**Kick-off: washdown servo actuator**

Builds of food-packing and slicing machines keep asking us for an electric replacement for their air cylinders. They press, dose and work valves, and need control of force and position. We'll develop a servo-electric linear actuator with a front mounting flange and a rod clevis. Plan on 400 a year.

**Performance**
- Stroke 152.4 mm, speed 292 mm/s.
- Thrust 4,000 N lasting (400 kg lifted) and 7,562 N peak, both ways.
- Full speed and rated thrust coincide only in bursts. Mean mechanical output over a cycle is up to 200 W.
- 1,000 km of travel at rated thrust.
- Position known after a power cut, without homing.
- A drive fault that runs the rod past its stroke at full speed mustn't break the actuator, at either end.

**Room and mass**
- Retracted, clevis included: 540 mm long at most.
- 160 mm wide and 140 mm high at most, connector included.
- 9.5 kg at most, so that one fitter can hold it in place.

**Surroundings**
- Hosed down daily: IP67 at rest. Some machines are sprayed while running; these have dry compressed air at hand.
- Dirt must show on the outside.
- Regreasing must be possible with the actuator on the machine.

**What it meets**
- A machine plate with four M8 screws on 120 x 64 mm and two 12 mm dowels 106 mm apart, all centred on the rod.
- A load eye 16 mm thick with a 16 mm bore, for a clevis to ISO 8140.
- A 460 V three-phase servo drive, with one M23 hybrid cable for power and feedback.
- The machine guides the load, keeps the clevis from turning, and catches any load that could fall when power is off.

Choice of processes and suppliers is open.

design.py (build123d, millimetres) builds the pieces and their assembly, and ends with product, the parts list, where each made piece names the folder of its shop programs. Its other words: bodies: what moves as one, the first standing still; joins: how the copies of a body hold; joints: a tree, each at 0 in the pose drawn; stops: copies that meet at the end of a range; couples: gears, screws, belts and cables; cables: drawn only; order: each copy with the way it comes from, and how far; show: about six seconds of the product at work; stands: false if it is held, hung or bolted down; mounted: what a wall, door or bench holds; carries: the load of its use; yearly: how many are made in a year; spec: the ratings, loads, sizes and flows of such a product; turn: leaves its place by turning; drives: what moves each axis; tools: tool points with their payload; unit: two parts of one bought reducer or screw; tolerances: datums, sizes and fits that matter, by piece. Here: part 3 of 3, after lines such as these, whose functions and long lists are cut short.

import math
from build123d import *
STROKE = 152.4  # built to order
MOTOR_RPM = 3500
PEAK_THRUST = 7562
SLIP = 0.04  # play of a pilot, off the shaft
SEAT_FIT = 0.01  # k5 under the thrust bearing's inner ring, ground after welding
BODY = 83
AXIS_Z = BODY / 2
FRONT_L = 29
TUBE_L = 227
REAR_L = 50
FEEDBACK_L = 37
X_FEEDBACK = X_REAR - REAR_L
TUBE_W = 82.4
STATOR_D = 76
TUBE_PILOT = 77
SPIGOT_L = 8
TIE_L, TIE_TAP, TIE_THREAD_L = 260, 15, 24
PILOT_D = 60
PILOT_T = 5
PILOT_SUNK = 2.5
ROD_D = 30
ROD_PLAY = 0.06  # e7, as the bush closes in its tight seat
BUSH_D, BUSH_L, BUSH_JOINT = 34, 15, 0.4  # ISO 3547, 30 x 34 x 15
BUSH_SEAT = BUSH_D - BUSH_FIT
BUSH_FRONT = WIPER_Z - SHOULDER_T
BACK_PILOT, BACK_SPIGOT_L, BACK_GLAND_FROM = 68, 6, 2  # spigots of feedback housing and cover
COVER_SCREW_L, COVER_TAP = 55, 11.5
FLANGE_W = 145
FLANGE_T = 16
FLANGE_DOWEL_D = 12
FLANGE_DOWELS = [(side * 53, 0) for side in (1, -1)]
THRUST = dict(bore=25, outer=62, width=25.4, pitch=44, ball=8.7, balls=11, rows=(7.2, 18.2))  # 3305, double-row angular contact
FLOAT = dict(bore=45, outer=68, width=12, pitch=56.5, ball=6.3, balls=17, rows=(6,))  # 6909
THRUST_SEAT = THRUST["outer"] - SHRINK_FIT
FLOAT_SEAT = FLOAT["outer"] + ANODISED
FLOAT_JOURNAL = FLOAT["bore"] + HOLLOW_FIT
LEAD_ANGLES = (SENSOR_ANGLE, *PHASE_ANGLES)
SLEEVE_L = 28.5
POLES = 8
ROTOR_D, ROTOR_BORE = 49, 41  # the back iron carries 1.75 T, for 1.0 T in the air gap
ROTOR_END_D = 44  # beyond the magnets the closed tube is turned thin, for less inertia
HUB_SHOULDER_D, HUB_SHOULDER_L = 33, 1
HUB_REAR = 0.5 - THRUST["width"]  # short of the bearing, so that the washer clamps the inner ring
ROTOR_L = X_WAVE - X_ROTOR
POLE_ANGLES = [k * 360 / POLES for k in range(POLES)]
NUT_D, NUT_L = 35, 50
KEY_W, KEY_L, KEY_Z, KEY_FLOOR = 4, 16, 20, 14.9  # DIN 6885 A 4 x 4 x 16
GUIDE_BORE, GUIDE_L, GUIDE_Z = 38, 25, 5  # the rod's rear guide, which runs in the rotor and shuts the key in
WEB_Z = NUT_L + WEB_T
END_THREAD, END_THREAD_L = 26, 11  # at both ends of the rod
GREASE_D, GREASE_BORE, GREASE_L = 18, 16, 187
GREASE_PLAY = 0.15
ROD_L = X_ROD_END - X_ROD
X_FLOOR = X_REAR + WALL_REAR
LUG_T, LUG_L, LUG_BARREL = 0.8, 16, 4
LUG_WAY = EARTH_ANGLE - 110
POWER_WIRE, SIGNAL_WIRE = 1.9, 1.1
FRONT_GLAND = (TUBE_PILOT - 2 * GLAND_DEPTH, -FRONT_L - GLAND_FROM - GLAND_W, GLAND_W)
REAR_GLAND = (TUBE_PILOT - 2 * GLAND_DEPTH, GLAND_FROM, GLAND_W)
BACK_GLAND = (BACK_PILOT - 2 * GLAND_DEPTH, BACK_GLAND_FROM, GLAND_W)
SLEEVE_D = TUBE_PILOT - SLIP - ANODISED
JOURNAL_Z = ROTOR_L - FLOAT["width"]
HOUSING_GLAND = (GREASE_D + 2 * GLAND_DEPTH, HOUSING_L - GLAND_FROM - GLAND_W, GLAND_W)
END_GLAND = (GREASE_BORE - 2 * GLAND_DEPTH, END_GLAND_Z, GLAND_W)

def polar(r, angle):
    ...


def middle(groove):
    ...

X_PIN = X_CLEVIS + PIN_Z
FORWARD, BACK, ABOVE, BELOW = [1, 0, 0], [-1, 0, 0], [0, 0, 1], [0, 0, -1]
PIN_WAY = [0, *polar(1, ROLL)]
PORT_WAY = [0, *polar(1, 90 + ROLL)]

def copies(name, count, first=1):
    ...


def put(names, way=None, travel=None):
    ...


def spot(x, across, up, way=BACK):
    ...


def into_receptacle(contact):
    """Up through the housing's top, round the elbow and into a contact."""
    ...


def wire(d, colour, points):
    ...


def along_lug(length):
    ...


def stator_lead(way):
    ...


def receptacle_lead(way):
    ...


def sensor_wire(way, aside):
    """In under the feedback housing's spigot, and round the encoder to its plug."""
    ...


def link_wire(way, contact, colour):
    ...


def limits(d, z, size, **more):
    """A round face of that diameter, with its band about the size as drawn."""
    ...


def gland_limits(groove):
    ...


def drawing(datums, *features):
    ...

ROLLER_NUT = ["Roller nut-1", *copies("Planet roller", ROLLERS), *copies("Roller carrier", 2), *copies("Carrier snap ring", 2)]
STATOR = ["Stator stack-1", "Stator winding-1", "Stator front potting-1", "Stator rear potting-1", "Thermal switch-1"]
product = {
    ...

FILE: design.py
    # Motor rail: 460 V three-phase (650 V bus) from the outside servo drive, which has the fuses, through contacts U, V, W (30 A), 1 mm2 leads and the motor plug (13 A) to the winding.
    # It takes 4 A lasting; the winding bears 12 A, and the drive is set to 7 A, which is the peak thrust.
    # Encoder rail: 12 V, 0.15 A from the drive, on the same pair as its data (DSL+, DSL-), to the keyed plug on the encoder's board.
    # Thermal switch: two wires to a plug of their own on that board; the encoder reports it to the drive.
    # Earth: contact PE to a ring terminal under its own screw and lock washer in the rear head; tie bolts and cover screws clamp the other sections to it.
    # No brake, fan or limit switch is fitted. The machine's stop button has the drive brake the rotor (3.5 mm from top speed), and then opens its safe torque off input.
    "cables": [
        *[lead(way) for lead in (stator_lead, receptacle_lead) for way in range(3)],
        wire(POWER_WIRE, "green", [spot(X_FLOOR - LUG_BARREL / 2, *along_lug(LUG_L), [0, *polar(1, LUG_WAY)]), spot(X_FLOOR - LUG_BARREL / 2 - 7, *along_lug(LUG_L + 7)),
                                   spot(X_FEEDBACK - 8, *along_lug(LUG_L + 7)), *into_receptacle("PE")]),
        sensor_wire(-1, 0.6),
        sensor_wire(1, -0.6),
        link_wire(-1, "DSL+", "blue"),
        link_wire(1, "DSL-", "orange"),
    ],
    # Thread lock goes on the ring threads and on all M3 screws; it also seals the rod end's thread. Grease plug and breather take thread sealant, and all O-rings go in greased.
    # The ring threads are shorter than their diameter: the peak thrust alone puts under 30 MPa of shear on them, and the retainer's clamp 51 MPa on its own.
    # Torques in N m: retainer 180, nut cap 70, rod and rod end 50 (the rod held in a split collar), lock nut 45, flange screws 18, tie bolts and cover screws 7.
    # The gap round the grease tube is filled before the rod end goes on, so that a dose at the port pushes as much into the nut.
    "order": [
        put("Rear head-1"),  # warmed to 80 C
        put(["Thrust bearing outer ring-1", "Thrust bearing inner ring-1", *copies("Thrust bearing balls", 2), *copies("Thrust bearing seal", 2)], FORWARD, 40),
        put("Bearing retainer-1", FORWARD, 15),  # drawn up while the head is hot and the ring cool: it then clamps with 25 kN cold, and 12 kN at 100 C
        put("Tube O-ring-1", FORWARD, 15),
        put(copies("Lead sleeve", len(LEAD_ANGLES)), FORWARD, 45),
        {"group": "rotor", "steps": [
            put("Rotor hub-1"),
            put("Rotor tube-1", FORWARD, 10),
            *[put(f"Rotor magnet-{k + 1}", [0, *polar(1, POLE_ANGLES[k // 2])], 10) for k in range(2 * POLES)]]},
        put("@rotor", FORWARD, 40),
        {"group": "screw and rod", "steps": [
            put(["Roller screw-1", *ROLLER_NUT]),
            {"group": "nut housing", "steps": [put("Nut housing-1"), put("Grease tube O-ring-1", FORWARD, 20)]},
            put("@nut housing", FORWARD, 240),
            put("Nut key-1", PORT_WAY, 15),
            put("Guide ring-1", FORWARD, 225),
            put("Nut cap-1", BACK, 115),
            put("Grease tube-1", FORWARD, 190),
            put("Thrust rod-1", FORWARD, 195),
            put("Front bumper-1", FORWARD, 200)]},
        put("@screw and rod", FORWARD, 280),
        put("Clamp washer-1", BACK, 45),
        put("Lock nut-1", BACK, 40),
        {"group": "stator tube", "steps": [put("Main tube-1"), put("Bearing sleeve-1", FORWARD, 45), put(STATOR, BACK, 200)]},
        # A fixture bears the magnets' pull: the rear head is clamped to its bed, a mandrel through the stator holds the rotor's front journal, and the tube rides a slide.
        # The leads go through their sleeves before the tube starts, and are drawn taut as it closes.
        put("@stator tube", FORWARD, 275),
        put(["Front bearing outer ring-1", "Front bearing inner ring-1", "Front bearing balls-1", *copies("Front bearing seal", 2)], FORWARD, 75),
        put("Wave spring-1", FORWARD, 65),
        put("Spring shim-1", FORWARD, 60),
        put("Circlip-1", FORWARD, 60),
        {"group": "front head", "steps": [put("Front head-1"), put("Rod bush-1", BACK, 30), put("Breather-1", BELOW, 12), put("Tube O-ring-2", BACK, 15)]},
        put("@front head", FORWARD, 55),
        put(copies("Washer", 4), FORWARD, 30),
        put(copies("Tie bolt", 4), FORWARD, TIE_L + 30),
        put("Wiper-1", FORWARD, 25),
        put("Pilot ring-1", FORWARD, 20),
        put(copies("Pilot screw", 3), FORWARD, 25),
        {"group": "rod end", "steps": [put("Rod end-1"), put("Rod end O-ring-1", BACK, 10), put("Rear bumper-1", BACK, 10), put("Striker-1", BACK, 15)]},
        put("@rod end", FORWARD, 40),
        put("Grease plug-1", PORT_WAY, 40),
        put("Motor socket-1", BACK, 40),  # the stator's leads click into it first
        put(copies("Motor socket screw", 2), BACK, 45),
        put(copies("Encoder post", 2), BACK, 45),
        {"group": "encoder", "steps": [put(["Encoder body-1", "Encoder shaft-1", "Encoder board-1"]), put("Encoder tether-1", FORWARD, 10), put(copies("Tether screw", 2, 3), FORWARD, 15)]},
        put("@encoder", BACK, 20),
        put([*copies("Tether screw", 2), "Encoder screw-1"], BACK, 40),
        put("Encoder cap-1", BACK, 10),
        {"group": "feedback housing", "steps": [put("Feedback housing-1"), put("Cover O-ring-1", FORWARD, 10), put("Lead bush-1", ABOVE, 12)]},
        put("@feedback housing", BACK, 45),
        put("Receptacle O-ring-1", ABOVE, 10),
        put(["Receptacle flange-1", "Receptacle elbow-1"], ABOVE, 15),  # the swivel goes on whole, with its lid off
        put(copies("Receptacle screw", 4), ABOVE, 40),
        put(["Receptacle lid-1", "Receptacle barrel-1", "Receptacle damping ring-1", "Receptacle insert-1"], ABOVE, 30),  # ready wired: plugs and earth terminal pass down through the bush
        put("Dust cap-1", FORWARD, 25),
        put("Earth terminal-1", BACK, 65),
        put("Earth lock washer-1", BACK, 65),
        put("Earth screw-1", BACK, 70),
        put(["Motor plug-1", "Encoder plug-1", "Thermal switch plug-1"], BACK, 50),
        {"group": "rear cover", "steps": [put("Rear cover-1"), put("Cover O-ring-2", FORWARD, 10)]},
        put("@rear cover", BACK, 15),
        put(copies("Washer", 4, 5), BACK, 20),
        put(copies("Cover screw", 4), BACK, COVER_SCREW_L + 20),
        put("Flange-1", FORWARD, 70),
        put(copies("Flange screw", 4), FORWARD, 85),
        put("Jam nut-1", FORWARD, 40),
        put("Clevis-1", FORWARD, 30),
        {"group": "folding pin", "steps": [put("Clevis pin-1"), put("Pin clip-1", PIN_WAY, 35)]},
        {**put("@folding pin", PIN_WAY, 40), "turn": {"at": [X_PIN, 0, AXIS_Z], "axis": PIN_WAY, "angle": -90}},
    ],
    "show": [
        {"move": {"stroke": STROKE}, "seconds": 1.5},
        {"move": {"stroke": 90}, "seconds": 0.7},
        {"move": {"stroke": STROKE}, "seconds": 1.2},
        {"move": {"stroke": 90}, "seconds": 0.7},
        {"move": {"stroke": STROKE}, "seconds": 0.7},
        {"move": {"stroke": 0}, "seconds": 1.5},
    ],
    "stands": False,
    "mounted": ["Flange-1"],
    "spec": {
        "grams": 8400,
        "size": [484, FLANGE_W, 124],
        "volts": 460,
        "watts": 1600,  # at the screw, with rated thrust and top speed together
        "ip": 67,  # at rest; where the rod strokes under spray, a line of dry purge air takes the breather's place
        "rpm": MOTOR_RPM,
        "use": "wet",
        "loads": [{"on": "Clevis pin-1", "newtons": PEAK_THRUST, "way": FORWARD}],
        "mates": [["Rod end-1", "M16x1.5"]],
    },
    "tolerances": {
        "Rear head": drawing([(BODY - 3, 0), (TUBE_PILOT - SLIP, 1)], limits(TUBE_PILOT - SLIP, 1, "js6"), gland_limits(REAR_GLAND),
                             limits(THRUST_SEAT, -THRUST["width"] / 2, "JS7", position=0.03, ra=0.8), limits(BACK_PILOT, BACK_SPIGOT_L / 2 - REAR_L, "H8", ra=1.6)),
        "Front head": drawing([(BODY - 3, -FRONT_L), (TUBE_PILOT - SLIP, -FRONT_L - 1)], limits(TUBE_PILOT - SLIP, -FRONT_L - 1, "js7"), gland_limits(FRONT_GLAND),
                              limits(BUSH_SEAT, BUSH_FRONT - BUSH_L / 2, "JS7", position=0.03, ra=0.8), limits(PILOT_D, -PILOT_SUNK / 2, "H7", position=0.04)),
        "Main tube": drawing([(TUBE_W - 2, -TUBE_L), (TUBE_PILOT, SPIGOT_L / 2 - TUBE_L)], limits(TUBE_PILOT, SPIGOT_L / 2 - TUBE_L, "H7", ra=0.8),
                             limits(STATOR_D, -TUBE_L / 2, "H7", position=0.03), limits(TUBE_PILOT, -SLEEVE_L / 2, "H7", position=0.03, ra=0.8)),
        "Feedback housing": drawing([(BODY - 3, 0), (BACK_PILOT - SLIP, 1)], limits(BACK_PILOT - SLIP, 1, "h8"), gland_limits(BACK_GLAND),
                                    limits(BACK_PILOT, BACK_SPIGOT_L / 2 - FEEDBACK_L, "H8", ra=1.6)),
        "Rear cover": drawing([(BODY - 3, 0), (BACK_PILOT - SLIP, 1)], limits(BACK_PILOT - SLIP, 1, "h8"), gland_limits(BACK_GLAND)),
        "Bearing sleeve": drawing([(FLOAT_SEAT, 0), (SLEEVE_D, SLEEVE_L / 2)], limits(SLEEVE_D, SLEEVE_L / 2, "js7"), limits(FLOAT_SEAT, FLOAT["width"], "JS7", position=0.02, ra=0.8)),
        "Rotor hub": drawing([(HUB_SHOULDER_D - 4, 0), (THRUST["bore"] + SEAT_FIT, HUB_REAR / 2)], limits(THRUST["bore"] + SEAT_FIT, HUB_REAR / 2, "js5", ra=0.4)),
        "Rotor tube": drawing([(ROTOR_END_D - 1, 0), (ROTOR_BORE, ROTOR_L / 2)], limits(ROTOR_BORE, ROTOR_L / 2, "H7", ra=0.4),
                              limits(FLOAT_JOURNAL, (JOURNAL_Z + ROTOR_L) / 2, "js5", position=0.02, ra=0.4)),
        "Nut housing": drawing([(NUT_D, WEB_Z), (NUT_D, NUT_L - KEY_L)], limits(NUT_D, NUT_L - KEY_L, "H7"), limits(GUIDE_BORE, GUIDE_Z + 2, "h8", position=0.03), limits(HOUSING_GLAND[0], middle(HOUSING_GLAND), "H9")),
        "Thrust rod": drawing([(ROD_D - 2, 0), (ROD_D - ROD_PLAY, ROD_L / 2)], limits(ROD_D - ROD_PLAY, ROD_L / 2, [0, 0.02], ra=0.2)),
        "Rod end": drawing([(ROD_D - 2, 0), (GREASE_BORE - GREASE_PLAY, -END_THREAD_L - 1)], gland_limits(END_GLAND)),
        "Pilot ring": drawing([(PILOT_D - 4, 0), (PILOT_D - SLIP, PILOT_T / 2)], limits(PILOT_D - SLIP, PILOT_T / 2, "h8")),
        "Flange": drawing([(PILOT_D + 4, 0), (PILOT_D, FLANGE_T / 2)], limits(PILOT_D, FLANGE_T / 2, "H8"),
                          *[{"at": [x + FLANGE_DOWEL_D / 2, y, FLANGE_T / 2], "size": [0.05, 0.08], "position": 0.02} for x, y in FLANGE_DOWELS]),  # slips over m6 dowels; plugged for painting, as is the bore
    },
}
